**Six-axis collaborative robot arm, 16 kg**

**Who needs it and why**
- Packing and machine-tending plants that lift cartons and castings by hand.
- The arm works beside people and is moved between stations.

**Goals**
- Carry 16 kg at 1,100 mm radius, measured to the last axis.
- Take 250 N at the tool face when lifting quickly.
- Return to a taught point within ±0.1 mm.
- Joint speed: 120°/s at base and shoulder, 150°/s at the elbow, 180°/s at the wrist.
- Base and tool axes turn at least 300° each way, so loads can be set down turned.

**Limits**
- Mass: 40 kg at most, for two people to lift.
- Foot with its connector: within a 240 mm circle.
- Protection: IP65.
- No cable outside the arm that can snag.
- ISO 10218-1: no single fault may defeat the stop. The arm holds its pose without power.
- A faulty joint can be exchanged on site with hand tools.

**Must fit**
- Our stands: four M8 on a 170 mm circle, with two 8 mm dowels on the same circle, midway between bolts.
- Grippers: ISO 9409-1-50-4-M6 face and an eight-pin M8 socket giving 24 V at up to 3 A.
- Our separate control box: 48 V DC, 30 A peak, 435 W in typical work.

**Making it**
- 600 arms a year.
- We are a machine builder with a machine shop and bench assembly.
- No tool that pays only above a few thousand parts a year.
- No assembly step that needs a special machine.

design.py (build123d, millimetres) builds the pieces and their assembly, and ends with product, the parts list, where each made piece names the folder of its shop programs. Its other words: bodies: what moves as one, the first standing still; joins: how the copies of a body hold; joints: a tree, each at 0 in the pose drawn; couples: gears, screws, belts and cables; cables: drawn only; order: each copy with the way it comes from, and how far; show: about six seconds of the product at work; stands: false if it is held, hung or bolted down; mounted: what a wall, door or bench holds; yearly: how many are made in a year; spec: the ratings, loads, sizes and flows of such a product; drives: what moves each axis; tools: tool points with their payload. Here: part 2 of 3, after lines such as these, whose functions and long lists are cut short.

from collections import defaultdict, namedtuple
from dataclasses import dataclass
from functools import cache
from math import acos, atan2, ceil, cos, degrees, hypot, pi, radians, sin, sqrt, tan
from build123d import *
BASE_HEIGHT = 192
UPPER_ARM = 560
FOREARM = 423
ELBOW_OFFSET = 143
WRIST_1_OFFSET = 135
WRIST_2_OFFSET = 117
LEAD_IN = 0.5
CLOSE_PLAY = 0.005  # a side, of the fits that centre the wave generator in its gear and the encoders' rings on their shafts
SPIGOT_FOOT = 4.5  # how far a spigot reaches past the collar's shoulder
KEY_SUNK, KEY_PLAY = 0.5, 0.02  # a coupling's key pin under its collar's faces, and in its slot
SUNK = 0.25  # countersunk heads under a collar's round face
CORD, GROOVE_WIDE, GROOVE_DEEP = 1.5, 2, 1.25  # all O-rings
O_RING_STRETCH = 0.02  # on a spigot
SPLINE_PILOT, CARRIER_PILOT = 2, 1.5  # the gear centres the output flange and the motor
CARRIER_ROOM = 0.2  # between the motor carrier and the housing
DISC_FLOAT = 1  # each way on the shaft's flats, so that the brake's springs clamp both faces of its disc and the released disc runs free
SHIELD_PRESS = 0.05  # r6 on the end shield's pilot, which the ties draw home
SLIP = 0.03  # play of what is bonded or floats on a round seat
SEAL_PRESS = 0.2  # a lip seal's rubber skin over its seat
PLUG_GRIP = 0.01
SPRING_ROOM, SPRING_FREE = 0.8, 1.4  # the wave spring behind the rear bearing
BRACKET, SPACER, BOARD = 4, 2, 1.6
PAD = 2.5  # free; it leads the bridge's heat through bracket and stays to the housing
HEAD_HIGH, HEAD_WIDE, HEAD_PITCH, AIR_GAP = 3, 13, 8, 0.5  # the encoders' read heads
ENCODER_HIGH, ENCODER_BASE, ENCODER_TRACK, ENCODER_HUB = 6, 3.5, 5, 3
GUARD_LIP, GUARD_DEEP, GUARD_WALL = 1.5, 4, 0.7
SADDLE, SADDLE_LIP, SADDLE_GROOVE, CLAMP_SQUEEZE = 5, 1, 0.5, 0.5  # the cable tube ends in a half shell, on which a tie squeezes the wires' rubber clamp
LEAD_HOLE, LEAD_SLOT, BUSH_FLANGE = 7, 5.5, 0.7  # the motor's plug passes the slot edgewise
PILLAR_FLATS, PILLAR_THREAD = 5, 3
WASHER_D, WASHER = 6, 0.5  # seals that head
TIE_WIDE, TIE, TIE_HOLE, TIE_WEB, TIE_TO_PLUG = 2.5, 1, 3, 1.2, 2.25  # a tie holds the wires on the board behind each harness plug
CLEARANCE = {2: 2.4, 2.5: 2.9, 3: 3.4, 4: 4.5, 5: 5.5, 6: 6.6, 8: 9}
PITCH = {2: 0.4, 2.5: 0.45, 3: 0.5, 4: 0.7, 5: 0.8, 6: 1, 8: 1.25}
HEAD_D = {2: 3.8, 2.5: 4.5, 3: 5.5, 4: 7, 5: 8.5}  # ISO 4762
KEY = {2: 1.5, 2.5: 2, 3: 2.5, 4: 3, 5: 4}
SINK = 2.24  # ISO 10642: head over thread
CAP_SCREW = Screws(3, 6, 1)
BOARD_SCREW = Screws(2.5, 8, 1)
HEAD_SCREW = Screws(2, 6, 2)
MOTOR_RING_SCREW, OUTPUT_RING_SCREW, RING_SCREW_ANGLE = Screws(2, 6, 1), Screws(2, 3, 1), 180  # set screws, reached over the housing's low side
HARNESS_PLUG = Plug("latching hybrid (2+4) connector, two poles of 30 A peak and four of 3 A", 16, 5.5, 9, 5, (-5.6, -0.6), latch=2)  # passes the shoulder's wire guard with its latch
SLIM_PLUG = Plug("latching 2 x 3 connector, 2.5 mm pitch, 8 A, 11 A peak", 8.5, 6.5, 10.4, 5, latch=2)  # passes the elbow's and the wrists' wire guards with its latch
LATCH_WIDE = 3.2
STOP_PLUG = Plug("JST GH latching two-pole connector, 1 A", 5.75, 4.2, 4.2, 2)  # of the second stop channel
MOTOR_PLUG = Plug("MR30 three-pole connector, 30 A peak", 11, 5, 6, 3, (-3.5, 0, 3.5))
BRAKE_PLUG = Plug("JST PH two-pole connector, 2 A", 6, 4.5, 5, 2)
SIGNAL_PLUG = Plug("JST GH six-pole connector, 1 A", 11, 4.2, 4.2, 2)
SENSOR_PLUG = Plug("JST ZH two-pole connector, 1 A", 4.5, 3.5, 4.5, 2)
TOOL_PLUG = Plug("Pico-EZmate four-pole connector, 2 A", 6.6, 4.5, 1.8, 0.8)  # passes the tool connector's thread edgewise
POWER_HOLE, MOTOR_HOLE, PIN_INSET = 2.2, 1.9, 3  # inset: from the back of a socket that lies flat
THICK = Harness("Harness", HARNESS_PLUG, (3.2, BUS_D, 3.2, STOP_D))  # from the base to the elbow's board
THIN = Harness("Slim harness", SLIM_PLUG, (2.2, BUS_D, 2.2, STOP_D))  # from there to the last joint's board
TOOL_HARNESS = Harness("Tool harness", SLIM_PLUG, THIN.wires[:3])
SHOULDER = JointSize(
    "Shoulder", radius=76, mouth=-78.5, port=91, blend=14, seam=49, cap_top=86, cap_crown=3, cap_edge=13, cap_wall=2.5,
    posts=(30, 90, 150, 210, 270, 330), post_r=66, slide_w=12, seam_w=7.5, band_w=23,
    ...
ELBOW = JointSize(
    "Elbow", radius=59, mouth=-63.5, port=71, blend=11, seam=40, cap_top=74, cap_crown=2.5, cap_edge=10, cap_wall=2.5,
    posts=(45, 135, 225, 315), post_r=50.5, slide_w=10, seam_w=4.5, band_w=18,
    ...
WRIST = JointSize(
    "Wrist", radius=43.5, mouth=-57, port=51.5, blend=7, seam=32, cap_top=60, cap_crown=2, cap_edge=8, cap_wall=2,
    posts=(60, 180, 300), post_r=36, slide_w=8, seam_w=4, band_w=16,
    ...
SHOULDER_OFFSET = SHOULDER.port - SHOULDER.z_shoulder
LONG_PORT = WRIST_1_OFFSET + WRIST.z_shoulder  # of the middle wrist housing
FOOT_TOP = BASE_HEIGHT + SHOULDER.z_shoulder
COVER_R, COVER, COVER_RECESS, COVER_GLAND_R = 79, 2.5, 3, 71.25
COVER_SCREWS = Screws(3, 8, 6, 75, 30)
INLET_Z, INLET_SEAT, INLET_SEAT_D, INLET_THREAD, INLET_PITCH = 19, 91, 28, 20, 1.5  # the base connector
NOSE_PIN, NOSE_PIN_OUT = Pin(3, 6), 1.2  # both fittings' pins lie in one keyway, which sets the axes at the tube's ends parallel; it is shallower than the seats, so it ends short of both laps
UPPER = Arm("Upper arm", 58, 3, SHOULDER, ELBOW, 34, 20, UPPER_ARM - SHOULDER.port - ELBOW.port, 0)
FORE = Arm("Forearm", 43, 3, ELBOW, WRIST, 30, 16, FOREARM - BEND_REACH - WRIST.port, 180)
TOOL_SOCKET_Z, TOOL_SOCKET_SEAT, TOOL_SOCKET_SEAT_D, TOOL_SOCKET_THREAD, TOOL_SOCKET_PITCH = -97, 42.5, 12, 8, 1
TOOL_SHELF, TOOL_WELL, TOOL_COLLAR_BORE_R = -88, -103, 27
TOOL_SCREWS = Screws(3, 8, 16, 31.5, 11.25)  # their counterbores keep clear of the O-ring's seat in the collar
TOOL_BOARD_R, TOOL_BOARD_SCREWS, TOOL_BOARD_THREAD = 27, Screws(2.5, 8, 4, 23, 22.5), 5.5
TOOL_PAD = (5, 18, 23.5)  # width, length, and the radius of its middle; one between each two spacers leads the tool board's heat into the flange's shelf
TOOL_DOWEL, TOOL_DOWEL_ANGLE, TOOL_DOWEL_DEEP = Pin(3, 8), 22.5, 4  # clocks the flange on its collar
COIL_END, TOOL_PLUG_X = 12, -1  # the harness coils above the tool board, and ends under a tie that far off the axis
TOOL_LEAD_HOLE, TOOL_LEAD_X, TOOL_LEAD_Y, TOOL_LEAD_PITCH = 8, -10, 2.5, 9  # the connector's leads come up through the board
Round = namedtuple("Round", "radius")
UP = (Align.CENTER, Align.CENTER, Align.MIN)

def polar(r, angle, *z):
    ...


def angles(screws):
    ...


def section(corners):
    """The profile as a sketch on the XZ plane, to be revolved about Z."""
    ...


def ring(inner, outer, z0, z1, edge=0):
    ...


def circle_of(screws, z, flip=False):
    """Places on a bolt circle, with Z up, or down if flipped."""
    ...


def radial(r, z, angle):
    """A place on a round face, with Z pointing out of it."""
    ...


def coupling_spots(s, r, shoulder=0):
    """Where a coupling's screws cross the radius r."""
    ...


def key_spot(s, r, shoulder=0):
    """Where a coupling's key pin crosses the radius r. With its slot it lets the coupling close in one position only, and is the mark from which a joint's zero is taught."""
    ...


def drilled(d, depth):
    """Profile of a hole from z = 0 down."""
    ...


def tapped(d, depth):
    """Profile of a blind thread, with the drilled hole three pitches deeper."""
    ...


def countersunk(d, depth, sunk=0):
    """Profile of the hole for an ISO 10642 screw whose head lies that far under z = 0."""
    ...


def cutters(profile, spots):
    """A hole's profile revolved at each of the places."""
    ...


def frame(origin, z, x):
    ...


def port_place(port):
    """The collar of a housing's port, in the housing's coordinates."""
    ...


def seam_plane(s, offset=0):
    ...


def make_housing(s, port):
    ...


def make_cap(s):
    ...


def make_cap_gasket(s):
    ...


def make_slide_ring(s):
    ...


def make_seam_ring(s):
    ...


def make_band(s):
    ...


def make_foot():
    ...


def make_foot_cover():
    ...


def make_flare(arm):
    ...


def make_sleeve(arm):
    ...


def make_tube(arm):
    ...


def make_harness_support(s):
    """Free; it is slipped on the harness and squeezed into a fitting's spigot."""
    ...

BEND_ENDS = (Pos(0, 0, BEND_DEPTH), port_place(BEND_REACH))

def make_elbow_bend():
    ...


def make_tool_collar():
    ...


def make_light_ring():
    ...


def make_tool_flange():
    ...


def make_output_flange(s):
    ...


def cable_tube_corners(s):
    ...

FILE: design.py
@cache
def make_cable_tube(s):
    with BuildPart() as tube:
        revolve(section(cable_tube_corners(s)), Axis.Z)
        with Locations((0, 0, s.z_saddle)):
            Box(3 * s.tube_r, 2 * s.tube_r, SADDLE, align=(Align.CENTER, Align.MIN, Align.MIN), mode=Mode.SUBTRACT)
    return tube.part


def motor_carrier_corners(s):
    seat, nose, flange, stator = s.seat_r, s.bearing.d / 2 + 3, s.bore_r - CARRIER_ROOM, s.stator_seat_r
    pilot, face, groove = s.boss_r - CLOSE_PLAY, s.z_gear - CARRIER_PILOT, seat + s.snap.deep
    return [(seat, s.z_shaft_seal, LEAD_IN), (nose, s.z_shaft_seal, LEAD_IN), (nose, face), (pilot, face, 0.3), (pilot, s.z_gear), (flange, s.z_gear, 0.3), (flange, s.z_ledge, LEAD_IN),
            (s.carrier_d / 2, s.z_ledge), (s.carrier_d / 2, s.z_shield, LEAD_IN), (stator, s.z_shield, LEAD_IN), (stator, s.z_stack), (stator - 1.5, s.z_stack),
            (stator - 1.5, s.z_ledge), (seat, s.z_ledge, LEAD_IN), (seat, s.z_snap + s.snap.groove), (groove, s.z_snap + s.snap.groove), (groove, s.z_snap), (seat, s.z_snap),
            (seat, s.z_front_bearing), (seat - 1.5, s.z_front_bearing), (seat - 1.5, s.z_shaft_seal + s.shaft_seal_w), (seat, s.z_shaft_seal + s.shaft_seal_w)]


@cache
def make_motor_carrier(s):
    with BuildPart() as carrier:
        revolve(section(motor_carrier_corners(s)), Axis.Z)
        revolve(section(ring(s.gland_r - GROOVE_WIDE / 2, s.gland_r + GROOVE_WIDE / 2, s.z_gear, s.z_gear + GROOVE_DEEP)), Axis.Z, mode=Mode.SUBTRACT)
        add(cutters(drilled(CLEARANCE[s.gear_screws.d], s.carrier_flange), circle_of(s.gear_screws, s.z_ledge)), mode=Mode.SUBTRACT)
    return carrier.part


def motor_shaft_corners(s):
    stop, run_out = s.z_stack + s.stack, s.z_rear_bearing + s.bearing.width + 0.5
    groove, root = s.z_front_bearing - s.snap.groove, s.journal_r - s.snap.deep
    return [(s.shaft_bore_r, s.z_shaft, 0.3), (s.ground_r, s.z_shaft, LEAD_IN), (s.ground_r, groove), (root, groove), (root, s.z_front_bearing), (s.ground_r, s.z_front_bearing),
            (s.ground_r, s.z_snap), (s.rotor_seat_r, s.z_snap, 0.3), (s.rotor_seat_r, stop),
            (s.rotor_seat_r + 1.5, stop), (s.rotor_seat_r + 1.5, stop + 2), (s.rotor_seat_r, stop + 2), (s.rotor_seat_r, s.z_rear_bearing, 0.3), (s.ground_r, s.z_rear_bearing),
            (s.ground_r, run_out, 0.3), (s.brake_seat_r, run_out), (s.brake_seat_r, s.z_encoder, 0.3), (s.encoder_seat_r, s.z_encoder),
            (s.encoder_seat_r, s.z_shaft_end, 0.3), (s.shaft_room_r, s.z_shaft_end, 0.3), (s.shaft_room_r, s.z_shaft_room + s.shaft_room_r - s.shaft_bore_r), (s.shaft_bore_r, s.z_shaft_room)]


def wave_thread(s):
    """How deep the wave generator's threads go into the shaft."""
    return s.wave_screws.length - (s.z_shaft - s.z_wave_web) + 1


@cache
def make_motor_shaft(s):
    with BuildPart() as shaft:
        revolve(section(motor_shaft_corners(s)), Axis.Z)
        with Locations(*[(0, side * (s.flat_r + 2), s.z_flats) for side in (1, -1)]):
            Box(s.bearing.d, 4, s.z_shaft_end - s.z_flats, align=UP, mode=Mode.SUBTRACT)
        add(cutters(tapped(s.wave_screws.d, wave_thread(s)), circle_of(s.wave_screws, s.z_shaft, flip=True)), mode=Mode.SUBTRACT)
    return shaft.part


def end_shield_corners(s):
    seat, pilot, floor = s.seat_r, s.stator_seat_r + SHIELD_PRESS / 2, s.z_rear_bearing + s.bearing.width + SPRING_ROOM
    return [(seat, s.z_rear_bearing, LEAD_IN), (pilot, s.z_rear_bearing, LEAD_IN), (pilot, s.z_shield), (s.bore_r - 1, s.z_shield, 0.3),
            (s.bore_r - 1, s.z_brake, 0.3), (seat - 2, s.z_brake, 0.3), (seat - 2, floor), (seat, floor)]


NOTCH_R = 2.5


@cache
def make_end_shield(s):
    through = s.z_brake - s.z_rear_bearing
    with BuildPart() as shield:
        revolve(section(end_shield_corners(s)), Axis.Z)
        with BuildSketch(Plane.XY.offset(s.z_shield)):
            with Locations((s.carrier_d / 2 + 10, 0)):
                RectangleRounded(20, s.notch_w, NOTCH_R)
        extrude(amount=s.shield, mode=Mode.SUBTRACT)
        add(cutters(drilled(CLEARANCE[s.ties.d], s.shield), circle_of(s.ties, s.z_brake)), mode=Mode.SUBTRACT)
        add(cutters(drilled(PILLAR_THREAD, s.shield), [Pos(*polar(s.post_r, a, s.z_brake)) for a in s.posts]), mode=Mode.SUBTRACT)
        for screws in (s.brake_screws, s.stays):
            add(cutters(drilled(screws.d, through), circle_of(screws, s.z_brake)), mode=Mode.SUBTRACT)
        # The shield comes down over the motor's plugs; the slit bush then closes round their leads from above
        with BuildSketch(Plane.XY.offset(s.z_rear_bearing).rotated((0, 0, s.exit_angle))):
            with Locations((s.lead_r, 0)):
                Circle(LEAD_HOLE / 2)
                Rectangle(s.bore_r, LEAD_SLOT, align=(Align.MIN, Align.CENTER))
        extrude(amount=through, mode=Mode.SUBTRACT)
    return shield.part


def head_screw_spots(s):
    return [(Rot(0, 0, side * s.head_angle) * Pos(s.head_r, way * HEAD_PITCH / 2)).position for side in (1, -1) for way in (1, -1)]


@cache
def encoder_bracket_outline(s):
    """Round; where it would stand out under the board's notch, a flat lets the port's plug pass."""
    with BuildSketch(mode=Mode.PRIVATE) as plan:
        Circle(s.bracket_r)
        if s.bracket_r > s.notch_r + 0.1:
            split(bisect_by=Plane.YZ.offset(s.notch_r), keep=Keep.BOTTOM)
    return plan.sketch


@cache
def make_encoder_bracket(s):
    """It stands on stays of its own, where countersunk screws set it without play; nothing of the cap bears on it."""
    with BuildPart() as bracket:
        extrude(encoder_bracket_outline(s), BRACKET)
        with Locations((0, 0, BRACKET)):
            Hole((s.tube_bearing.d + SLIP) / 2)
            with PolarLocations(s.board_hole_r, len(s.posts), s.posts[0]):
                Hole(BOARD_SCREW.d / 2)
            with Locations(*head_screw_spots(s)):
                Hole(HEAD_SCREW.d / 2)
        add(cutters(countersunk(s.stays.d, BRACKET), circle_of(s.stays, BRACKET)), mode=Mode.SUBTRACT)
    return bracket.part


BOARD_HOLE = 2.7


def tie_holes(h, tie):
    return [Pos(*tuple((tie * Pos(side * (h.half + TIE / 2), 0)).position)[:2]) for side in (1, -1)]


def board_ties(s):
    """The cable tube's and the port's harness, each with the place of its tie on the board: X runs across the wires, and Z along them, away from their plugs."""
    top = s.z_board + BOARD
    return [(s.tube_harness, frame(polar(s.tube_tie_r, s.inlet_angle, top), polar(-1, s.inlet_angle, 0), polar(1, s.inlet_angle - 90, 0))),
            (s.port_harness, frame((s.port_tie_r, 0, top), (1, 0, 0), (0, 1, 0)))]


@cache
def drive_board_outline(s):
    """Round, with a notch at each pillar, one for the wires to the port, and two holes for each tie."""
    with BuildSketch(mode=Mode.PRIVATE) as plan:
        Circle(s.board_r)
        with PolarLocations(s.post_r + 5, len(s.posts), s.posts[0]):
            SlotCenterToCenter(10, PILLAR_FLATS + 2.6, mode=Mode.SUBTRACT)
        with Locations((s.notch_r + 10, 0)):
            RectangleRounded(20, s.notch_w, 1.5, mode=Mode.SUBTRACT)
        Circle(s.tube_r + 0.8, mode=Mode.SUBTRACT)
        with Locations(*[hole for h, tie in board_ties(s) for hole in tie_holes(h, tie)]):
            Circle(TIE_HOLE / 2, mode=Mode.SUBTRACT)
    return plan.sketch


ROLES = {HARNESS_PLUG: "Harness", SLIM_PLUG: "Slim harness", STOP_PLUG: "Stop", MOTOR_PLUG: "Motor", BRAKE_PLUG: "Brake", SIGNAL_PLUG: "Encoder", SENSOR_PLUG: "Thermistor", TOOL_PLUG: "Tool lead"}


# The drive board's connectors, in the joint's coordinates: the harnesses lie on top, the leads hang under its rim

def harness_sockets(h, tie):
    return [(h.plug, tie * Pos(h.plug_edge - h.plug.width / 2, h.plug.height / 2, h.back)), (STOP_PLUG, tie * Pos(h.stop_x, STOP_PLUG.height / 2, h.back))]


def lead_sockets(s):
    leads = (MOTOR_PLUG, s.lead_angle), (BRAKE_PLUG, s.brake_angle), (SENSOR_PLUG, s.sensor_angle), (SIGNAL_PLUG, s.head_angle), (SIGNAL_PLUG, -s.head_angle)
    return [(plug, frame(polar(s.plug_r, a, s.z_board), (0, 0, -1), polar(1, a + 90, 0))) for plug, a in leads]


def pin_spots(spot, pins, inset=0):
    return [tuple((spot * Pos(x, 0, inset)).position)[:2] for x in pins]


@cache
def make_drive_board(s):
    power = [pin for h, tie in board_ties(s) for plug, spot in harness_sockets(h, tie) for pin in pin_spots(spot, plug.pins, PIN_INSET)]
    (_, motor), *_ = lead_sockets(s)
    with BuildPart() as board:
        extrude(drive_board_outline(s), BOARD)
        with PolarLocations(s.board_hole_r, len(s.posts), s.posts[0]):
            Hole(BOARD_HOLE / 2)
        if power:
            with Locations(*power):
                Hole(POWER_HOLE / 2)
        with Locations(*pin_spots(motor, MOTOR_PLUG.pins)):
            Hole(MOTOR_HOLE / 2)
    return board.part


TOOL_BOARD_Z = TOOL_SHELF + SPACER
TOOL_WIRES_Z = TOOL_BOARD_Z + BOARD + TOOL_HARNESS.level
TOOL_TIE = frame((TOOL_PLUG_X - 3, -COIL_END, TOOL_BOARD_Z + BOARD), (-1, 0, 0), (0, -1, 0))
TOOL_LEAD_SPOTS = [(TOOL_LEAD_X + TOOL_LEAD_HOLE + 4, TOOL_LEAD_Y + side * TOOL_LEAD_PITCH / 2) for side in (-1, 1)]
TOOL_SOCKETS = [(SLIM_PLUG, frame((TOOL_PLUG_X + SLIM_PLUG.depth + SLIM_PLUG.out, -COIL_END, TOOL_BOARD_Z + BOARD + SLIM_PLUG.height / 2), (-1, 0, 0), (0, -1, 0))),
                *((TOOL_PLUG, frame((x, y, TOOL_BOARD_Z + BOARD), (0, 0, 1), (0, -1, 0))) for x, y in TOOL_LEAD_SPOTS)]


@cache
def tool_board_outline():
    with BuildSketch(mode=Mode.PRIVATE) as plan:
        Circle(TOOL_BOARD_R)
        with Locations((TOOL_LEAD_X, TOOL_LEAD_Y)):
            Circle(TOOL_LEAD_HOLE / 2, mode=Mode.SUBTRACT)
        with Locations(*tie_holes(TOOL_HARNESS, TOOL_TIE)):
            Circle(TIE_HOLE / 2, mode=Mode.SUBTRACT)
    return plan.sketch


@cache
def make_tool_board():
    with BuildPart() as board:
        extrude(tool_board_outline(), BOARD)
        with PolarLocations(TOOL_BOARD_SCREWS.circle, TOOL_BOARD_SCREWS.count, TOOL_BOARD_SCREWS.first):
            Hole(BOARD_HOLE / 2)
    return board.part


# ---------------------------------------------------------------- bought units

def turned(corners, holes=()):
    with BuildPart() as unit:
        revolve(section(corners), Axis.Z)
        if holes:
            add(holes, mode=Mode.SUBTRACT)
    return unit.part


FLEX_WALL, RACE_VEE, RUNNING, GEAR_PLAY = 0.8, 1.8, 0.05, 0.04


def raceway(s, play):
    """The vee in which the crossed rollers run, from the output's side."""
    middle = (s.z_race + s.z_gear - s.brim) / 2
    return [(s.race_r + play, middle - RACE_VEE), (s.race_r + play + RACE_VEE, middle), (s.race_r + play, middle + RACE_VEE)]


def gear_holes(s):
    return cutters(drilled(CLEARANCE[s.gear_screws.d], s.gear_len), circle_of(s.gear_screws, s.z_gear))


@cache
def make_flexspline(s):
    r, boss, rim, web = s.flex_d / 2, s.boss_r, s.bore_r - GEAR_PLAY, s.z_gear - CARRIER_PILOT - 0.5
    return turned([(r - FLEX_WALL, s.z_spline + 1), (r, s.z_spline + 1), (r, web - FLEX_WALL), (boss, web - FLEX_WALL), (boss, s.z_gear - s.brim), (rim, s.z_gear - s.brim),
                   (rim, s.z_gear, LEAD_IN), (boss, s.z_gear, 0.3), (boss, web), (r - FLEX_WALL, web)], gear_holes(s))


@cache
def make_roller_outer_ring(s):
    r, back, rim = s.race_r + RUNNING, s.z_gear - s.brim, s.bore_r - GEAR_PLAY
    return turned([(rim, back), (rim, s.z_race, LEAD_IN), (r, s.z_race), *raceway(s, RUNNING), (r, back)], gear_holes(s))


def output_thread(s):
    """How deep the threads go into the output bearing: its screws clamp flange, circular spline and inner ring together."""
    return s.output_screws.length - s.web - s.spline_len + 2


@cache
def make_roller_inner_ring(s):
    bore, back = s.flex_d / 2 + 1.5, s.z_gear - s.brim - 1
    return turned([(bore, back), (bore, s.z_race), (s.race_r, s.z_race), *raceway(s, 0), (s.race_r, back)],
                  cutters(drilled(s.output_screws.d, output_thread(s)), circle_of(s.output_screws, s.z_race, flip=True)))


@cache
def make_circular_spline(s):
    corners = [(s.flex_d / 2 + RUNNING, s.z_spline), (s.spline_d / 2, s.z_spline, LEAD_IN), (s.spline_d / 2, s.z_race), (s.flex_d / 2 + RUNNING, s.z_race)]
    return turned(corners, cutters(drilled(CLEARANCE[s.output_screws.d], s.spline_len), circle_of(s.output_screws, s.z_race)))


@cache
def make_wave_generator(s):
    """The gear's maker bores its cam to order. The screws go in through the seal's seat, and the seal stops on the shoulder round or between their heads."""
    r, back, hub = s.flex_d / 2 - FLEX_WALL - RUNNING, s.z_wave + s.wave_w, s.journal_r + 4
    seat, recess, pilot, top = s.tube_seal_d / 2, min(s.journal_r + 1, s.tube_seal_d / 2 - 1), s.ground_r + CLOSE_PLAY, s.z_shaft + 4
    heads = cutters(drilled(HEAD_D[s.wave_screws.d] + 0.2, s.z_wave_web - s.z_tube_seal), circle_of(s.wave_screws, s.z_wave_web))
    return turned([(seat, s.z_wave, LEAD_IN), (r, s.z_wave, 0.3), (r, back, 0.3), (hub, back), (hub, top, 0.3), (pilot, top, LEAD_IN), (pilot, s.z_shaft), (s.shaft_bore_r, s.z_shaft),
                   (s.shaft_bore_r, s.z_wave_web), (recess, s.z_wave_web), (recess, s.z_tube_seal), (seat, s.z_tube_seal)],
                  heads + cutters(drilled(CLEARANCE[s.wave_screws.d], s.z_shaft - s.z_wave_web), circle_of(s.wave_screws, s.z_shaft)))


@cache
def make_stator(s):
    bore, r, back = s.stator_bore / 2, s.stator_d / 2, s.z_stack + s.stack
    front, potting = s.z_stack - s.winding, Round(1.5)
    return turned([(bore, s.z_stack), (bore + 1.5, s.z_stack), (bore + 1.5, front, potting), (r - 2, front, potting), (r - 2, s.z_stack), (r, s.z_stack, 0.3), (r, back),
                   (r - 2, back), (r - 2, s.z_winding, potting), (bore + 1.5, s.z_winding, potting), (bore + 1.5, back), (bore, back)])


MAGNETS = 20


@cache
def make_rotor(s):
    r = s.stator_bore / 2 - 0.6
    with BuildPart() as rotor:
        revolve(section(ring(s.rotor_seat_r + 0.02, r, s.z_stack, s.z_stack + s.stack, 0.3)), Axis.Z)
        with Locations((0, 0, s.z_stack)):
            with PolarLocations(r, MAGNETS, 180 / MAGNETS):
                Box(3, 1, s.stack, align=UP, mode=Mode.SUBTRACT)
    return rotor.part


def ring_wall(b):
    return 0.16 * (b.d - b.bore)


def ball_track(b, r):
    """The inner ring's groove."""
    return [(r, 0.3 * b.width), (r - ring_wall(b) / 2, b.width / 2), (r, 0.7 * b.width)]


@cache
def make_inner_ring(b):
    land = b.bore / 2 + ring_wall(b)
    return turned([(b.bore / 2, b.width, 0.3), (b.bore / 2, 0, 0.3), (land, 0), *ball_track(b, land), (land, b.width)])


@cache
def make_outer_ring(b):
    shield, race = b.bore / 2 + ring_wall(b) + 0.25, b.d / 2 - ring_wall(b)
    return turned([(shield, 0.3), (race, 0.3), (race, 0), (b.d / 2, 0, 0.3), (b.d / 2, b.width, 0.3), (race, b.width), (race, b.width - 0.3), (shield, b.width - 0.3),
                   *ball_track(b, shield - 0.2)[::-1]])


@cache
def make_wave_spring(b, strip):
    """At its free height, so its crests reach into bearing and shield."""
    r, low = b.d / 2 - 0.4, (SPRING_ROOM - SPRING_FREE) / 2
    high = SPRING_ROOM - low - strip
    wave = [(x * r, z) for x, z in ((-1.1, low), (-0.85, low), (-0.25, high), (0.25, high), (0.85, low), (1.1, low))]
    with BuildPart() as spring:
        with BuildSketch(Plane.XZ):
            Polygon(*wave, *[(x, z + strip) for x, z in wave[::-1]], align=None)
        extrude(amount=1.1 * r, both=True)
        revolve(section(ring(r, 2 * r, -1, 2)), Axis.Z, mode=Mode.SUBTRACT)
        Cylinder(b.d / 2 - ring_wall(b) - 0.3, 4, mode=Mode.SUBTRACT)
    return spring.part


@cache
def make_lip_seal(shaft_d, d, width):
    """Free: the lip, toward z = width, reaches 0.3 into its shaft."""
    lip, r = shaft_d / 2 - 0.3, (d + SEAL_PRESS) / 2
    return turned([(lip + 0.8, 0), (r, 0), (r, width), (r - 1, width), (r - 1, 1.2), (lip + 1.7, 1.2), (lip + 1.2, width - 0.5), (lip + 0.5, width - 0.5), (lip, width - 1.2), (lip, width - 1.6)])


@cache
def make_wear_sleeve(s):
    top = s.z_tube_seal - 0.5
    return turned([(s.tube_seat_r, s.z_spline), (s.track_r, s.z_spline), (s.track_r, top, 0.2), (s.tube_seat_r, top)])


@cache
def make_snap_ring(snap, bore_r):
    with BuildPart() as snap_ring:
        revolve(section(ring(bore_r, bore_r + snap.wide, 0, snap.thick)), Axis.Z, revolution_arc=345)
    return snap_ring.part


@cache
def make_pin(pin):  # ISO 2338
    return turned(ring(0, pin.d / 2, 0, pin.length, pin.d / 10))


@cache
def make_gap_pad(width, length):
    with BuildPart() as pad:
        Box(length, width, PAD, align=UP)
    return pad.part


@cache
def make_o_ring(bore):
    with BuildPart() as o_ring:
        Torus((bore + CORD) / 2, CORD / 2)
    return o_ring.part


@cache
def make_wire_guard(s):
    r = s.tube_bore / 2
    return turned([(r - GUARD_WALL, -GUARD_DEEP), (r + 0.1, -GUARD_DEEP, 0.3), (r + 0.1, 0), (s.tube_r, 0), (s.tube_r, GUARD_LIP, Round(0.5)), (r - GUARD_WALL, GUARD_LIP, Round(0.9))])


@cache
def make_wire_clamp(s):
    """It is slit along its row of holes, closed round the wires and pushed into the cable tube; z = 0 is the saddle's end."""
    h = s.tube_harness
    with BuildPart() as clamp:
        revolve(section(ring(0, s.tube_bore / 2 + 0.1, 0, SADDLE + GUARD_DEEP, 0.3)), Axis.Z)
        for lane, d in zip(h.lanes, h.wires):
            with Locations((lane, 0, 0)):
                Hole(d / 2)
    return clamp.part


@cache
def make_lead_bush(s):
    bore, r = s.lead_d / 2 + 0.1, LEAD_HOLE / 2
    return turned([(bore, 0.2 - s.shield, 0.3), (r + 0.1, 0.2 - s.shield, 0.3), (r + 0.1, 0), (r + BUSH_FLANGE, 0), (r + BUSH_FLANGE, 1), (bore, 1, Round(0.5))])


DISC_AT, DISC = 2, 3


def brake_seat(s):
    """Where the heads of the brake's screws lie."""
    return s.z_brake + s.brake_h - s.brake_screws.d - 0.2


@cache
def make_brake(s):
    bore, r, z, top = s.journal_r + 2.5, s.brake_d / 2, s.z_brake + DISC_AT, s.z_brake + s.brake_h
    hole, head, seat = CLEARANCE[s.brake_screws.d] / 2, HEAD_D[s.brake_screws.d] / 2 + 0.2, brake_seat(s) - top
    holes = cutters([(0, -s.brake_h), (hole, -s.brake_h), (hole, seat), (head, seat), (head, 0), (0, 0)], circle_of(s.brake_screws, top))
    return turned([(bore, s.z_brake), (r, s.z_brake), (r, top), (bore, top),
                   (bore, z + DISC + 0.1), (brake_disc_r(s) + 0.5, z + DISC + 0.1), (brake_disc_r(s) + 0.5, z - 0.1), (bore, z - 0.1)], holes)


def brake_disc_r(s):
    return s.brake_screws.circle - s.brake_screws.d


@cache
def make_brake_disc(s):
    """Its hub slides on the shaft's flats; the brake's own plates place it, clear of the end shield and of the encoder's ring."""
    hub, z, top = s.journal_r + 2, s.z_brake + DISC_AT, s.z_encoder - DISC_FLOAT
    with BuildPart() as disc:
        revolve(section([(0, s.z_hub), (hub, s.z_hub), (hub, z), (brake_disc_r(s), z), (brake_disc_r(s), z + DISC), (hub, z + DISC), (hub, top), (0, top)]), Axis.Z)
        with BuildSketch(Plane.XY.offset(s.z_hub)):
            Circle(s.brake_seat_r + SLIP)
            Rectangle(s.bearing.d, 2 * (s.flat_r + RUNNING), mode=Mode.INTERSECT)
        extrude(amount=top - s.z_hub, mode=Mode.SUBTRACT)
    return disc.part


def ring_screws(s):
    """The set screws of the motor's and the output's encoder ring: screw, the radius that it bears on, that of its hole's mouth, and its level."""
    return ((MOTOR_RING_SCREW, s.encoder_seat_r, s.encoder_r, s.z_encoder + ENCODER_BASE / 2),
            (OUTPUT_RING_SCREW, s.tube_r - CLOSE_PLAY, s.tube_r + ENCODER_HUB, s.z_encoder + ENCODER_HIGH + HEAD_HIGH / 2))


def ring_screw_hole(screws, seat, mouth, z):
    return cutters(drilled(screws.d, mouth - seat + 1), [radial(mouth, z, RING_SCREW_ANGLE)])


@cache
def make_motor_encoder_ring(s):
    bore, top, track = s.encoder_seat_r + CLOSE_PLAY, s.z_encoder + ENCODER_HIGH, s.encoder_r - ENCODER_TRACK
    return turned([(bore, s.z_encoder, 0.3), (s.encoder_r, s.z_encoder), (s.encoder_r, top), (track, top), (track, s.z_shaft_end), (bore, s.z_shaft_end)], ring_screw_hole(*ring_screws(s)[0]))


@cache
def make_output_encoder_ring(s):
    r, hub, low, top = s.encoder_r - ENCODER_TRACK - 1.5, s.tube_r + ENCODER_HUB, s.z_shaft_end + AIR_GAP, s.z_encoder + ENCODER_HIGH
    return turned([(s.tube_r, low, 0.2), (r, low, 0.2), (r, top, 0.2), (hub, top), (hub, top + HEAD_HIGH), (s.tube_r, top + HEAD_HIGH, 0.2)], ring_screw_hole(*ring_screws(s)[1]))


@cache
def make_read_head(reach):
    """It hangs under the bracket by two screws on the Y axis, and reaches that far inward over its ring."""
    with BuildPart() as head:
        with Locations(((3 - reach) / 2, 0, -HEAD_HIGH)):
            Box(reach + 3, HEAD_WIDE, HEAD_HIGH, align=UP)
        with GridLocations(0, HEAD_PITCH, 1, 2):
            Hole(CLEARANCE[HEAD_SCREW.d] / 2)
    return head.part


def keyed(plug, oversize=0):
    """The nose of a plug, with one corner cut off so that it goes in one way only."""
    w, h = (plug.width + oversize) / 2 - 0.7, (plug.height + oversize) / 2 - 0.7
    with BuildSketch(Plane.XY.offset(1.2), mode=Mode.PRIVATE) as nose:
        Polygon((-w, -h), (w, -h), (w, h - 1), (w - 1, h), (-w, h), align=None)
    return nose.sketch


@cache
def make_socket(plug):
    with BuildPart() as socket:
        Box(plug.width, plug.height, plug.depth, align=UP)
        extrude(keyed(plug), plug.depth, mode=Mode.SUBTRACT)
    return socket.part


@cache
def make_plug(plug):
    with BuildPart() as body:
        with Locations((0, 0, plug.depth)):
            Box(plug.width, plug.height, plug.out, align=UP)
        extrude(keyed(plug, PLUG_GRIP), plug.depth - 1.2)
        if plug.latch:
            with Locations((0, plug.height / 2, plug.depth)):
                Box(LATCH_WIDE, plug.latch, plug.out, align=(Align.CENTER, Align.MIN, Align.MIN))
    return body.part


PANEL_THREAD = 10


@cache
def make_panel_connector(thread, flats, high, pins):
    """A round connector for a tapped hole: thread down from z = 0, hexagon, and the barrel round its pins."""
    with BuildPart() as connector:
        with BuildSketch():
            RegularPolygon(flats / 2, 6, major_radius=False)
        extrude(amount=high / 3)
        revolve(section([(0, -PANEL_THREAD), (thread / 2, -PANEL_THREAD, LEAD_IN), (thread / 2, high, 0.3), (0.4 * thread, high), (0.4 * thread, high / 2), (0, high / 2)]), Axis.Z)
        with Locations((0, 0, high / 2)):
            with PolarLocations(0.25 * thread, pins):
                Cylinder(thread / 20, high / 3, align=UP)
    return connector.part


PILLAR_STUD, PILLAR_BORE = 5, 8


@cache
def make_pillar(length, flats, d):
    with BuildPart() as pillar:
        with BuildSketch():
            RegularPolygon(flats / 2, 6, major_radius=False, rotation=30)
        extrude(amount=length)
        revolve(section(drilled(d, PILLAR_STUD + d - PILLAR_THREAD)), Axis.Z)
        with Locations((0, 0, length)):
            Hole(d / 2, PILLAR_BORE)
    return pillar.part


@cache
def make_spacer():
    return turned(ring(BOARD_HOLE / 2, 2.5, 0, SPACER))


@cache
def make_sealing_washer():
    return turned(ring(CAP_SCREW.d / 2, WASHER_D / 2, 0, WASHER))



@cache
def make_board_tie(h):
    """Through the board and over the wires; y = 0 is the board's top."""
    high = BOARD + h.level + h.high / 2
    with BuildPart() as tie:
        with BuildSketch():
            with Locations((0, high / 2 - BOARD)):
                RectangleRounded(2 * (h.half + TIE), high + 2 * TIE, TIE)
                Rectangle(2 * h.half, high, mode=Mode.SUBTRACT)
        extrude(amount=TIE_WIDE / 2, both=True)
    return tie.part


def tie_loop(saddle_r, clamp_r):
    """Round the saddle's back, and from its two edges over the clamp."""
    meets = degrees(acos(clamp_r / saddle_r))
    with BuildSketch(mode=Mode.PRIVATE) as loop:
        with BuildLine():
            back = ThreePointArc((-saddle_r, 0), (0, -saddle_r), (saddle_r, 0))
            front = ThreePointArc(polar(clamp_r, meets), (0, clamp_r), polar(clamp_r, 180 - meets))
            Line(back @ 1, front @ 0)
            Line(front @ 1, back @ 0)
        make_face()
    return loop.sketch


@cache
def make_clamp_tie(s):
    """Drawn tight, into the rubber."""
    clamp_r = s.tube_bore / 2 - CLAMP_SQUEEZE
    with BuildPart() as tie:
        extrude(tie_loop(s.saddle_r + TIE, clamp_r + TIE) - tie_loop(s.saddle_r, clamp_r), TIE_WIDE / 2, both=True)
    return tie.part

def screw(corners, top, key, deep):
    with BuildPart() as body:
        revolve(section(corners), Axis.Z)
        with BuildSketch(Plane.XY.offset(top)):
            RegularPolygon(key / 2, 6, major_radius=False)
        extrude(amount=-deep, mode=Mode.SUBTRACT)
    return body.part


@cache
def make_cap_screw(d, length):  # ISO 4762
    r = HEAD_D[d] / 2
    return screw([(0, -length), (d / 2, -length, 0.12 * d), (d / 2, 0), (r, 0), (r, d, 0.08 * d), (0, d)], d, KEY[d], 0.55 * d)


@cache
def make_flat_screw(d, length):  # ISO 10642
    r = SINK * d / 2
    return screw([(0, -length), (d / 2, -length, 0.1 * d), (d / 2, d / 2 - r), (r, 0), (0, 0)], 0, 0.6 * d, 0.44 * d)


@cache
def make_button_screw(d, length):  # ISO 7380
    r, high = 0.95 * d, 0.55 * d
    return screw([(0, -length), (d / 2, -length, 0.12 * d), (d / 2, 0), (r, 0), (r, 0.25), (0.87 * d, 0.4 * high), (0.42 * d, high), (0, high)], high, 2 * d / 3, 0.35 * d)


@cache
def make_set_screw(d, length):  # ISO 4026
    return screw([(0, -length), (d / 2, -length, 0.12 * d), (d / 2, 0), (0, 0)], 0, 0.45 * d, 0.58 * d)


# ---------------------------------------------------------------- the pieces

PIECES, SHAPES = {}, {}
ALLOY = "aluminium 6061-T6"
CASTING = "aluminium A356"  # heat-treated to T6 before it is milled
WHITE, SILVER, GREY, BLUE = "#f2f2f2 paint", "#e2e2e4 anodised aluminium", "#6e6e70 anodised aluminium", "#1c1cd0 plastic"


def made(name, material, finish, maker, *sizes, **words):
    PIECES[name] = dict(folder=name.lower().replace(" ", "_"), material=material, finish=finish, **words)
    SHAPES[name] = (maker, sizes)


def bought(name, sold_as, maker, *sizes, **words):
    PIECES[name] = dict(bought=sold_as, **words)
    SHAPES[name] = (maker, sizes)


def fastener(name, standard, screws):
    # Grade 12.9, or 10.9 with countersunk and button heads; all but the caps' screws go in with medium thread locker
    maker = {"ISO4762": make_cap_screw, "ISO10642": make_flat_screw, "ISO7380": make_button_screw, "ISO4026": make_set_screw}[standard]
    bought(name, f"{standard} M{screws.d}x{screws.length}", maker, screws.d, screws.length)


def thread(d, start, end, male=False, pitch=None):
    return {"male": male, "d": d, "pitch": pitch or PITCH[d], "from": list(start), "to": list(end)}


def pillar(name, length, flats=PILLAR_FLATS, d=PILLAR_THREAD):
    bought(name, f"hexagon standoff M{d} x {length:g}, {flats} across flats, male-female", make_pillar, length, flats, d, material=ALLOY, finish="aluminium",
           threads=[thread(d, (0, 0, 0), (0, 0, PILLAR_THREAD - PILLAR_STUD - d), male=True), thread(d, (0, 0, length), (0, 0, length - PILLAR_BORE))])
    return name


def dowel(name, pin):
    bought(name, f"ISO2338 {pin.d}x{pin.length}", make_pin, pin)


def gap_pad(name, width, length):
    bought(name, f"thermal gap pad {width} x {length} x {PAD}, 3 W/mK, insulating, self-adhesive", make_gap_pad, width, length, material="silicone", finish="grey rubber")


def bearing(b):
    sold_as = f"deep-groove ball bearing {b.name}-2RS, {b.bore} x {b.d} x {b.width}"
    bought(f"Bearing {b.name} inner ring", sold_as, make_inner_ring, b, material="bearing steel 100Cr6", finish="steel")
    bought(f"Bearing {b.name} outer ring", sold_as, make_outer_ring, b, material="bearing steel 100Cr6", finish="steel")


def o_ring(name, bore, stretch=0):
    """It is drawn as it lies in its groove."""
    bought(name, f"O-ring {round(bore / (1 + stretch))} x {CORD} NBR, stretched on" if stretch else f"ORING {bore:g}x{CORD}", make_o_ring, bore, material="rubber NBR", **({"finish": "black rubber"} if stretch else {}))


RUBBER = dict(material="rubber NBR", finish="black rubber")
NYLON_TIE = dict(material="PA6", finish="white plastic", flexible=True)
SPRING = dict(material="spring steel", finish="blackened steel", flexible=True)
for s in (SHOULDER, ELBOW, WRIST):
    n = s.name
    made(f"{n} housing", CASTING, WHITE, make_housing, s, s.port)
    made(f"{n} cap", "PC-ABS V0", "#f2f2f2 plastic", make_cap, s)
    made(f"{n} cap gasket", "foam", "#d0d0d0 plastic", make_cap_gasket, s)
    made(f"{n} slide ring", "acetal (POM)", "#f2f2f2 plastic", make_slide_ring, s, flexible=True)
    made(f"{n} seam ring", "silicone", BLUE, make_seam_ring, s)
    made(f"{n} band", "silicone", BLUE, make_band, s)
    made(f"{n} harness support", "foam", "#404040 plastic", make_harness_support, s)
    made(f"{n} output flange", "aluminium 7075-T6", "aluminium", make_output_flange, s)
    made(f"{n} cable tube", ALLOY, "aluminium", make_cable_tube, s)
    made(f"{n} motor carrier", ALLOY, "aluminium", make_motor_carrier, s)
    made(f"{n} motor shaft", "alloy steel 42CrMo4", "steel", make_motor_shaft, s)
    made(f"{n} end shield", ALLOY, "aluminium", make_end_shield, s)
    made(f"{n} encoder bracket", "aluminium 5052-H32", "aluminium", make_encoder_bracket, s)
    made(f"{n} drive board", "FR4", "green plastic", make_drive_board, s)

    gear = f"strain wave reducer SHG-{s.gear}-{s.ratio}, hollow hat type with crossed-roller bearing, {s.peak} N m peak"
    output_threads = [thread(s.output_screws.d, polar(s.output_screws.circle, a, s.z_race), polar(s.output_screws.circle, a, s.z_race + output_thread(s))) for a in angles(s.output_screws)]
    for part, maker, share, words in (("flexspline", make_flexspline, 0.12, {}), ("roller outer ring", make_roller_outer_ring, 0.35, {}), ("roller inner ring", make_roller_inner_ring, 0.28, dict(threads=output_threads)),
                                      ("circular spline", make_circular_spline, 0.14, {}), ("wave generator", make_wave_generator, 0.11, {})):
        bought(f"{n} {part}", gear, maker, s, material="alloy steel 42CrMo4", finish="steel", grams=round(share * s.gear_grams), **words)
    motor = f"frameless brushless motor {s.stator_d:g} x {s.stack:g}, 48 V, {s.motor_nm} N m at {s.motor_amps[0]} A, with winding thermistor"
    bought(f"{n} stator", motor, make_stator, s, material="electrical steel M270-35A", finish="copper", grams=round(0.8 * s.motor_grams))
    bought(f"{n} rotor", motor, make_rotor, s, material="steel C45", finish="nickel", grams=round(0.2 * s.motor_grams))
    brake = f"spring-applied disc brake {s.brake_d:g} x {s.brake_h:g}, {s.brake_nm} N m, 48 V 6 W"
    bought(f"{n} brake", brake, make_brake, s, material="steel C45", finish="blackened steel", grams=round(0.88 * s.brake_grams))
    bought(f"{n} brake disc", brake, make_brake_disc, s, material="steel C45", finish="steel", grams=round(0.12 * s.brake_grams))
    ring_threads = [[thread(screws.d, polar(mouth, RING_SCREW_ANGLE, z), polar(seat, RING_SCREW_ANGLE, z))] for screws, seat, mouth, z in ring_screws(s)]
    bought(f"{n} motor encoder ring", f"magnetic encoder ring {2 * s.encoder_r:g} mm on its hub, 17 bit", make_motor_encoder_ring, s, material=ALLOY, finish="blackened steel", threads=ring_threads[0])
    bought(f"{n} output encoder ring", f"absolute magnetic encoder ring on its hub for a {2 * s.tube_r:g} mm shaft, 20 bit", make_output_encoder_ring, s,
           material="stainless steel 430", finish="blackened steel", threads=ring_threads[1])
    bearing(s.bearing)
    bearing(s.tube_bearing)
    bought(f"{n} wave spring", f"wave spring washer for a {s.bearing.d} mm bearing seat, {SPRING_FREE} free, {s.preload} N at {SPRING_ROOM}", make_wave_spring, s.bearing, 0.2 if s is WRIST else 0.4, **SPRING)
    bought(f"{n} shaft snap ring", f"snap ring SW {s.bearing.bore} for a shaft, {s.snap.thick} x {s.snap.wide}", make_snap_ring, s.snap, s.journal_r - s.snap.deep, **SPRING)
    bought(f"{n} bore snap ring", f"snap ring SB {s.bearing.d} for a bore, {s.snap.thick} x {s.snap.wide}", make_snap_ring, s.snap, s.seat_r + s.snap.deep - s.snap.wide, **SPRING)
    bought(f"{n} output seal", f"rotary lip seal {2 * s.spigot_r:g} x {s.seal_d:g} x {s.seal_w:g} NBR, made to size", make_lip_seal, 2 * s.spigot_r, s.seal_d, s.seal_w, **RUBBER)
    bought(f"{n} shaft seal", f"rotary lip seal {s.bearing.bore} x {s.bearing.d} x {s.shaft_seal_w} NBR", make_lip_seal, s.bearing.bore, s.bearing.d, s.shaft_seal_w, **RUBBER)
    bought(f"{n} tube seal", f"rotary lip seal {2 * s.tube_seat_r:g} x {s.tube_seal_d} x {s.shaft_seal_w} NBR", make_lip_seal, 2 * s.track_r, s.tube_seal_d, s.shaft_seal_w, **RUBBER)
    bought(f"{n} wear sleeve", f"hard, ground wear sleeve for a lip seal on a {2 * s.tube_seat_r:g} mm shaft", make_wear_sleeve, s, material="stainless steel 420", finish="steel")
    gap_pad(f"{n} gap pad", *s.pad[:2])
    pillar(f"{n} stay", s.z_bracket - s.z_brake, s.stay_flats, s.stays.d)
    bought(f"{n} wire guard", f"slit rubber cable bush for a {s.tube_bore} mm hole", make_wire_guard, s, **RUBBER)
    bought(f"{n} lead bush", f"slit rubber cable bush for a {LEAD_HOLE} mm hole", make_lead_bush, s, **RUBBER)
    bought(f"{n} wire clamp", f"slit rubber clamping insert for four wires in a {s.tube_bore} mm hole", make_wire_clamp, s, **RUBBER)
    bought(f"{n} clamp tie", f"cable tie {TIE_WIDE} x 140", make_clamp_tie, s, **NYLON_TIE)
    o_ring(f"{n} spigot O-ring", 2 * (s.tip_r - GROOVE_DEEP), O_RING_STRETCH)
    o_ring(f"{n} spline O-ring", 2 * s.spline_gland_r - CORD)
    o_ring(f"{n} gear O-ring", 2 * s.gland_r - CORD)
    dowel(f"{n} key pin", s.key)
    fastener(f"{n} coupling screw", "ISO10642", s.coupling)
    fastener(f"{n} stay screw", "ISO10642", s.stays)
    for role, screws in (("gear", s.gear_screws), ("output", s.output_screws), ("wave", s.wave_screws), ("tie", s.ties), ("brake", s.brake_screws)):
        fastener(f"{n} {role} screw", "ISO4762", screws)

made("Long wrist housing", CASTING, WHITE, make_housing, WRIST, LONG_PORT)
made("Elbow bend", CASTING, WHITE, make_elbow_bend)
made("Foot", ALLOY, GREY, make_foot)
made("Foot cover", "aluminium 5052-H32", "aluminium", make_foot_cover)
for arm in (UPPER, FORE):
    made(f"{arm.name} tube", ALLOY, SILVER, make_tube, arm)
    made(f"{arm.name} flare", ALLOY, SILVER, make_flare, arm)
    made(f"{arm.name} sleeve", ALLOY, SILVER, make_sleeve, arm)
made("Tool collar", ALLOY, GREY, make_tool_collar)
made("Tool flange", ALLOY, GREY, make_tool_flange)
made("Light ring", "silicone", "#808084 translucent plastic", make_light_ring)
made("Tool board", "FR4", "green plastic", make_tool_board)
MOTOR_HEAD_REACH, OUTPUT_HEAD_REACH = 9, 12.5
bought("Motor read head", "read head for a magnetic encoder ring, 5 V, SPI", make_read_head, MOTOR_HEAD_REACH, material="PBT-GF30", finish="black plastic", grams=2)
bought("Output read head", "read head for an absolute magnetic encoder ring, with non-volatile turn counter, 5 V, SPI", make_read_head, OUTPUT_HEAD_REACH, material="PBT-GF30", finish="black plastic", grams=2)
for (plug, role), colour in zip(ROLES.items(), ("yellow", "black", "white", "yellow", "white", "white", "white", "black")):
    bought(f"{role} socket", f"board socket of {plug.name}", make_socket, plug, material="PA6-GF30 V0", finish=f"{colour} plastic")
    bought(f"{role} plug", f"cable plug of {plug.name}", make_plug, plug, material="PA6-GF30 V0", finish=f"{colour} plastic")
for h in (THICK, THIN, TOOL_HARNESS):
    bought(f"{h.name} tie", f"cable tie {TIE_WIDE} x 100", make_board_tie, h, **NYLON_TIE)
bought("Base connector", "M20 panel connector with its O-ring, 48 V, two pins of 30 A and six of 3 A, IP67", make_panel_connector, INLET_THREAD, 23, 15, 8, material="brass C360", finish="nickel", grams=45,
       threads=[thread(INLET_THREAD, (0, 0, 0), (0, 0, -PANEL_THREAD), male=True, pitch=INLET_PITCH)])
bought("Tool connector", "M8 panel connector with its O-ring, eight pins of 1.5 A, 24 V, IP67", make_panel_connector, TOOL_SOCKET_THREAD, 10, 9, 8, material="brass C360", finish="nickel", grams=6,
       threads=[thread(TOOL_SOCKET_THREAD, (0, 0, 0), (0, 0, -PANEL_THREAD), male=True, pitch=TOOL_SOCKET_PITCH)])
bought("Board spacer", f"spacer sleeve {BOARD_HOLE} x 5 x {SPACER}", make_spacer, material="brass C360", finish="nickel")
bought("Sealing washer", f"captive sealing washer {CAP_SCREW.d} x {WASHER_D} x {WASHER}", make_sealing_washer, material="PA6", finish="white plastic")
gap_pad("Tool gap pad", *TOOL_PAD[:2])
o_ring("Cover O-ring", 2 * COVER_GLAND_R - CORD)
dowel("Lap pin", NOSE_PIN)
dowel("Tool dowel", TOOL_DOWEL)
fastener("Motor ring screw", "ISO4026", MOTOR_RING_SCREW)
fastener("Output ring screw", "ISO4026", OUTPUT_RING_SCREW)
fastener("Cap screw", "ISO7380", CAP_SCREW)  # dry, with a nylon patch on its thread, which is harmless to the PC-ABS cap
fastener("Board screw", "ISO4762", BOARD_SCREW)
fastener("Head screw", "ISO4762", HEAD_SCREW)
fastener("Cover screw", "ISO10642", COVER_SCREWS)
fastener("Tool screw", "ISO4762", TOOL_SCREWS)
fastener("Tool board screw", "ISO4762", TOOL_BOARD_SCREWS)


# ---------------------------------------------------------------- where they stand, what holds them, and their order

def point(at, *p):
    return [round(v, 3) for v in (at * Pos(*p)).position]


def way(at, *d):
    return [round(v, 5) for v in (at * Pos(*d)).position - at.position]


ELBOW_Z = BASE_HEIGHT + UPPER_ARM
FOREARM_Y = ELBOW_OFFSET - SHOULDER_OFFSET
WRIST_Y = FOREARM_Y - WRIST_1_OFFSET
AT = [frame((0, 0, BASE_HEIGHT), (0, 0, 1), (0, -1, 0)),
      frame((0, -SHOULDER_OFFSET, BASE_HEIGHT), (0, -1, 0), (0, 0, 1)),
      frame((0, -SHOULDER_OFFSET, ELBOW_Z), (0, -1, 0), (0, 0, -1)),
      frame((FOREARM, FOREARM_Y, ELBOW_Z), (0, 1, 0), (-1, 0, 0)),
      frame((FOREARM, WRIST_Y, ELBOW_Z), (-1, 0, 0), (0, 1, 0)),
      frame((FOREARM + WRIST_2_OFFSET, WRIST_Y, ELBOW_Z), (0, 0, 1), (-1, 0, 0))]
BEND_AT = frame((0, FOREARM_Y, ELBOW_Z), (0, -1, 0), (1, 0, 0))
FLIP = Rot(180, 0, 0)
LINKS = ["base", "shoulder", "upper arm", "forearm", "wrist 1", "wrist 2", "tool"]

# collar: where the piece that holds the joint's output has its shoulder; inner, outer: the links of its housing and of its output
# pose: the controller's angle as drawn; each joint turns once each way from the controller's zero, where its wires lie untwisted
# row: the wires leave the cable tube side by side along the Y of this place
# There are no hard stops: the output's read head keeps the count of turns without power, and the controller keeps the folded arm from meeting itself
Axle = namedtuple("Axle", "name size housing port at collar inner outer pose row")
TURN = 360
AXLES = [Axle("J1", SHOULDER, "Shoulder housing", SHOULDER.port, AT[0], Pos(0, 0, FOOT_TOP), "shoulder", "base", 0, Location()),
         Axle("J2", SHOULDER, "Shoulder housing", SHOULDER.port, AT[1], AT[0] * port_place(SHOULDER.port), "upper arm", "shoulder", -90, AT[0]),
         Axle("J3", ELBOW, "Elbow housing", ELBOW.port, AT[2], BEND_AT * BEND_ENDS[0], "upper arm", "forearm", -90, AT[3]),
         Axle("J4", WRIST, "Wrist housing", WRIST.port, AT[3], AT[4] * port_place(LONG_PORT), "forearm", "wrist 1", 90, AT[4]),
         Axle("J5", WRIST, "Long wrist housing", LONG_PORT, AT[4], AT[5] * port_place(WRIST.port), "wrist 1", "wrist 2", -90, AT[5]),
         Axle("J6", WRIST, "Wrist housing", WRIST.port, AT[5], AT[5] * Pos(0, 0, WRIST.z_shoulder), "wrist 2", "tool", 0, AT[5])]

PLACES, BODIES = defaultdict(list), defaultdict(list, {link: [] for link in LINKS})
JOINS, ORDER, CLOSING, JOINTS, COUPLES, DRIVES = [], [], [], [], [], []


def place(piece, body, *spots):
    """Sets copies of a piece on a body, and gives their names."""
    names = [f"{piece}-{len(PLACES[piece]) + k + 1}" for k in range(len(spots))]
    PLACES[piece] += spots
    BODIES[body] += names
    return names


def put(names, at=None, side=1, travel=30):
    """A step of assembly: the copies come along the Z of at, from that side."""
    return {"put": names} if at is None else {"put": names, "from": way(at, 0, 0, side), "travel": round(travel, 1)}


def group(name, *steps):
    ORDER.append({"group": name, "steps": list(steps)})
    return [f"@{name}"]


def join(first, second, how):
    JOINS.append([first[0], second[0], how])


def screws_in(piece, body, spots, screws):
    """Screws that each go in along their own axis."""
    return [put(place(piece, body, spot), spot, 1, screws.length + 2) for spot in spots]


def couple(s, collar, body):
    return screws_in(f"{s.name} coupling screw", body, [collar * spot for spot in coupling_spots(s, s.collar_r - SUNK)], s.coupling)


def spigot_o_ring(s, collar, body):
    return put(place(f"{s.name} spigot O-ring", body, collar * Pos(0, 0, 2 + GROOVE_WIDE / 2 - SPIGOT_FOOT)), collar, -1, 6)


def press_pin(piece, pin, holder, body, spot, out):
    """A pin pressed in along the Z of spot, which it overtops by out."""
    copy = place(piece, body, spot * Pos(0, 0, out - pin.length))
    join(copy, holder, "press")
    return put(copy, spot, 1, pin.length + 2)


def key_pin(s, holder, collar, body):
    return press_pin(f"{s.name} key pin", s.key, holder, body, collar * key_spot(s, s.collar_r), -KEY_SUNK)


def connect(plug, board, body, at, spot, side=1):
    """The steps for a socket, which is soldered to that side of a board, and for its plug, which comes with its lead along the Z of spot."""
    return fit_socket(plug, board, body, at, spot, side), plug_in(plug, body, at * spot)


def fit_socket(plug, board, body, at, spot, side=1):
    socket = place(f"{ROLES[plug]} socket", body, at * spot)
    join(socket, board, "solder")
    return put(socket, at, side, 10)


def plug_in(plug, body, spot, over=None):
    """Into the socket of its kind that was set last. A plug that lies flat is first brought down on its board, along the Z of over."""
    socket, copy = f"{ROLES[plug]} socket", place(f"{ROLES[plug]} plug", body, spot)
    join(copy, [f"{socket}-{len(PLACES[socket])}"], "press")
    return put(copy, spot, 1, max(plug.depth, MOTOR_PLUG.depth)) if over is None else {"put": copy, "path": [way(spot, 0, 0, plug.depth - 1), way(over, 0, 0, 40)]}


def tie_on(piece, holder, body, spot):
    tie = place(piece, body, spot)
    join(tie, holder, "tie")
    return {"put": tie, "in_place": "tied"}


def tube_place(axle):
    """Of the cable tube, its X along the row of wires."""
    return frame(axle.at.position, way(axle.at, 0, 0, 1), way(axle.row, 0, 1, 0))


# A joint's harness is threaded up its cable tube, plugged, tied to the board and, with 3 mm of slack for the twist, clamped on the saddle, all while the joint stands alone.
# As the coupling closes, a cord draws its free end in at the neighbour's port and up through the notches of end shield and board, where it is plugged and tied.
# The upper arm's harness is drawn up so at both ends; the first comes with the base connector, and is clamped through the open foot.

def build_joint(axle):
    """Sets all parts of one joint, lists how it is built aside, and gives it as a group, with the steps that are left for when it is coupled."""
    s, at, n, fixed, output, motor = axle.size, axle.at, axle.size.name, axle.inner, axle.outer, f"{axle.name} rotor"
    out_at = axle.collar * Pos(0, 0, -s.z_shoulder)
    on = lambda part, body, *spots: place(f"{n} {part}", body, *(spots or [at]))
    z = lambda height: at * Pos(0, 0, height)
    bolts = lambda role, body, base, screws, height, flip=False: put(on(f"{role} screw", body, *[base * p for p in circle_of(screws, height, flip)]), at, -1 if flip else 1, screws.length + 2)
    ball = lambda b, inner, spot: (place(f"Bearing {b.name} inner ring", inner, spot), place(f"Bearing {b.name} outer ring", fixed, spot))
    length = s.z_tube_end - s.z_shoulder + 10

    carrier, stator, shaft, rotor = on("motor carrier", fixed), on("stator", fixed), on("motor shaft", motor), on("rotor", motor)
    front, rear = ball(s.bearing, motor, z(s.z_front_bearing)), ball(s.bearing, motor, z(s.z_rear_bearing))
    shaft_seal = on("shaft seal", fixed, z(s.z_shaft_seal + s.shaft_seal_w) * FLIP)
    wound = group(f"{axle.name} shaft", put(shaft), put(rotor, at, -1, length))
    cartridge = group(f"{axle.name} motor", put(carrier), put(front[0] + front[1], at, 1, 60), {"put": on("bore snap ring", fixed, z(s.z_snap)), "in_place": "opened"},
                      put(stator, at, 1, 60), put(wound, at, 1, length), {"put": on("shaft snap ring", motor, z(s.z_front_bearing - s.snap.thick)), "in_place": "opened"},
                      put(shaft_seal, at, -1, 35), put(on("gear O-ring", fixed, z(s.z_gear + GROOVE_DEEP - CORD / 2)), at, -1, 50))

    flange, tube, sleeve = on("output flange", output, out_at), on("cable tube", output, tube_place(axle)), on("wear sleeve", output, out_at)
    guard, clamp = on("wire guard", output, out_at * Pos(0, 0, s.z_tube_end)), on("wire clamp", output, tube_place(axle) * Pos(0, 0, s.z_saddle))
    outlet = group(f"{axle.name} output", put(flange), put(tube, at, -1, length), put(sleeve, at, 1, length), key_pin(s, flange, axle.collar, output),
                   put(on("spline O-ring", output, z(s.z_spline - GROOVE_DEEP + CORD / 2)), at, 1, length))

    bracket, steady = on("encoder bracket", fixed, z(s.z_bracket)), ball(s.tube_bearing, output, z(s.z_bracket))
    heads = [place(f"{kind} read head", fixed, at * Rot(0, 0, side * s.head_angle) * Pos(s.head_r, 0, s.z_bracket))[0] for kind, side in (("Motor", 1), ("Output", -1))]
    head_screws = place("Head screw", fixed, *[z(s.z_bracket - HEAD_HIGH) * Pos(p) * FLIP for p in head_screw_spots(s)])
    reader = group(f"{axle.name} bracket", put(bracket), put(steady[0] + steady[1], at, 1, 10), put(heads, at, -1, 10), put(head_screws, at, -1, 10))

    # The leads are plugged in when the board is screwed down
    board, sockets, plugs, tube_side, port_side = on("drive board", fixed, z(s.z_board)), [], [], [], []
    for kind, spot in lead_sockets(s):
        socket, plug = connect(kind, board, fixed, at, spot, -1)
        sockets.append(socket)
        plugs.append(plug)
    for steps, (h, tie) in zip((tube_side, port_side), board_ties(s)):
        for kind, spot in harness_sockets(h, tie):
            sockets.append(fit_socket(kind, board, fixed, at, spot))
            if not (kind is STOP_PLUG and steps is tube_side and output == "tool"):  # the second stop channel ends at the last drive
                steps.append(plug_in(kind, fixed, at * spot, at))
        steps.append(tie_on(f"{h.name} tie", board, fixed, at * tie))
    tube_side += [put(clamp, at, -1, 25), tie_on(f"{n} clamp tie", tube, output, tube_place(axle) * Pos(0, 0, s.z_saddle + SADDLE / 2))]
    early, late = ([], tube_side) if output == "base" else (tube_side, [])
    drive = group(f"{axle.name} board", put(board), *sockets)

    housing, shield, seal = place(axle.housing, fixed, at), on("end shield", fixed), on("output seal", fixed, z(s.z_seal + s.seal_w) * FLIP)
    bush = on("lead bush", fixed, at * Pos(*polar(s.lead_r, s.exit_angle, s.z_brake)))
    flexspline, wave, tube_seal = on("flexspline", fixed), on("wave generator", motor), on("tube seal", motor, z(s.z_tube_seal) * FLIP)
    spline = on("circular spline", output, out_at)
    gear = flexspline + on("roller outer ring", fixed) + on("roller inner ring", output, out_at) + spline + wave
    rings = []
    for (kind, body), (screws, seat, mouth, level) in zip((("motor", motor), ("output", output)), ring_screws(s)):
        spot = at * radial(seat + screws.length, level, RING_SCREW_ANGLE)
        rings.append([put(on(f"{kind} encoder ring", body), at, 1, 40), put(place(f"{kind.title()} ring screw", body, spot), spot, 1, mouth - seat + 1)])
    posts, top = [at * Rot(0, 0, a) for a in s.posts], s.z_bracket + BRACKET
    stays = on("stay", fixed, *[at * Rot(0, 0, a) * Pos(s.stays.circle, 0, s.z_brake) for a in angles(s.stays)])
    pad = on("gap pad", fixed, at * Rot(0, 0, s.lead_angle) * Pos(s.pad[2], 0, top))
    pillars = [place(pillar(f"Pillar {s.boss_foot(a) - s.z_brake:g}", s.boss_foot(a) - s.z_brake), fixed, p * Pos(s.post_r, 0, s.z_brake))[0] for a, p in zip(s.posts, posts)]
    module = group(
        axle.name, put(housing), put(cartridge, at, -1, length), put(gear, at, -1, 70),
        bolts("gear", fixed, at, s.gear_screws, s.z_race, flip=True), bolts("wave", motor, at, s.wave_screws, s.z_wave_web, flip=True), put(tube_seal, at, -1, 25),
        put(rear[0] + rear[1], at, 1, 70), put(on("wave spring", fixed, z(s.z_rear_bearing + s.bearing.width)), at, 1, 70), put(shield, at, 1, 70), put(bush, at, 1, 12),
        bolts("tie", fixed, at, s.ties, s.z_brake), put(on("brake", fixed) + on("brake disc", motor), at, 1, 60), bolts("brake", fixed, at, s.brake_screws, brake_seat(s)),
        *rings[0], put(seal, at, -1, 15), put(outlet, at, -1, length), bolts("output", output, out_at, s.output_screws, s.z_web, flip=True),
        spigot_o_ring(s, axle.collar, output), *rings[1], put(stays, at, 1, 60), put(pillars, at, 1, 60), put(reader, at, 1, 40), bolts("stay", fixed, at, s.stays, top),
        put(guard, at, 1, 30), put(pad, at, 1, 30),
        put(place("Board spacer", fixed, *[p * Pos(s.board_hole_r, 0, top) for p in posts]), at, 1, 30), put(drive, at, 1, 45),
        put(place("Board screw", fixed, *[p * Pos(s.board_hole_r, 0, s.z_board + BOARD) for p in posts]), at, 1, 20), *plugs, *early)

    # Epoxy on stator and rotor, retaining compound on the bracket's bearing, and the adhesive backs of gasket and pad; brake and gear come out by screws alone
    gasket = on("cap gasket", fixed, at * Location(seam_plane(s)))
    for first, second in ((stator, carrier), (rotor, shaft), (steady[1], bracket), (gasket, housing), (pad, bracket)):
        join(first, second, "glue")
    for first, second in ((front[0], shaft), (rear[0], shaft), (shaft_seal, carrier), (seal, housing), (tube_seal, wave), (tube, flange), (sleeve, tube), (guard, tube), (clamp, tube),
                          (shield, carrier), (bush, shield)):
        join(first, second, "press")

    seats = [p * Pos(s.post_r, 0, s.boss_foot(a) + s.cap_wall) for a, p in zip(s.posts, posts)]
    # The washers come on their screws. Only the slide ring is opened: the seam ring is whole, waits on the housing and is pulled over it
    CLOSING.extend([*port_side, put(gasket, at, 1, 70), put(on("cap", fixed), at, 1, 70),
                    put(place("Sealing washer", fixed, *seats), at, 1, 15), put(place("Cap screw", fixed, *[seat * Pos(0, 0, WASHER) for seat in seats]), at, 1, 15),
                    {"put": on("slide ring", output, axle.collar), "in_place": "opened"},
                    {"put": on("seam ring", output, axle.collar * Pos(0, 0, s.slide_w - s.seam_w)), "in_place": "opened"}])

    parent, child = sorted((fixed, output), key=LINKS.index)
    axis = way(at, 0, 0, 1)
    ratio, driven = (s.ratio + 1, spline) if child == output else (-s.ratio - 1, flexspline)
    JOINTS.append({"name": axle.name, "type": "hinge", "on": parent, "moves": child, "at": point(at, 0, 0, s.z_race), "axis": axis, "range": [-TURN - axle.pose, TURN - axle.pose]})
    JOINTS.append({"name": motor, "type": "hinge", "on": fixed, "moves": motor, "at": point(at, 0, 0, s.z_ledge), "axis": axis})
    COUPLES.append({"follows": motor, "drive": axle.name, "ratio": ratio, "between": wave + driven, "unit": True})
    DRIVES.append({"joint": axle.name, "by": stator + rotor, "rated": s.rated, "peak": s.peak, "speed": s.speed, "brake": True})
    return module, late


def support_place(collar, row):
    """Of a foam disc in a fitting's spigot, its X along the Y of row."""
    return frame(collar.position, way(collar, 0, 0, 1), way(row, 0, 1, 0))
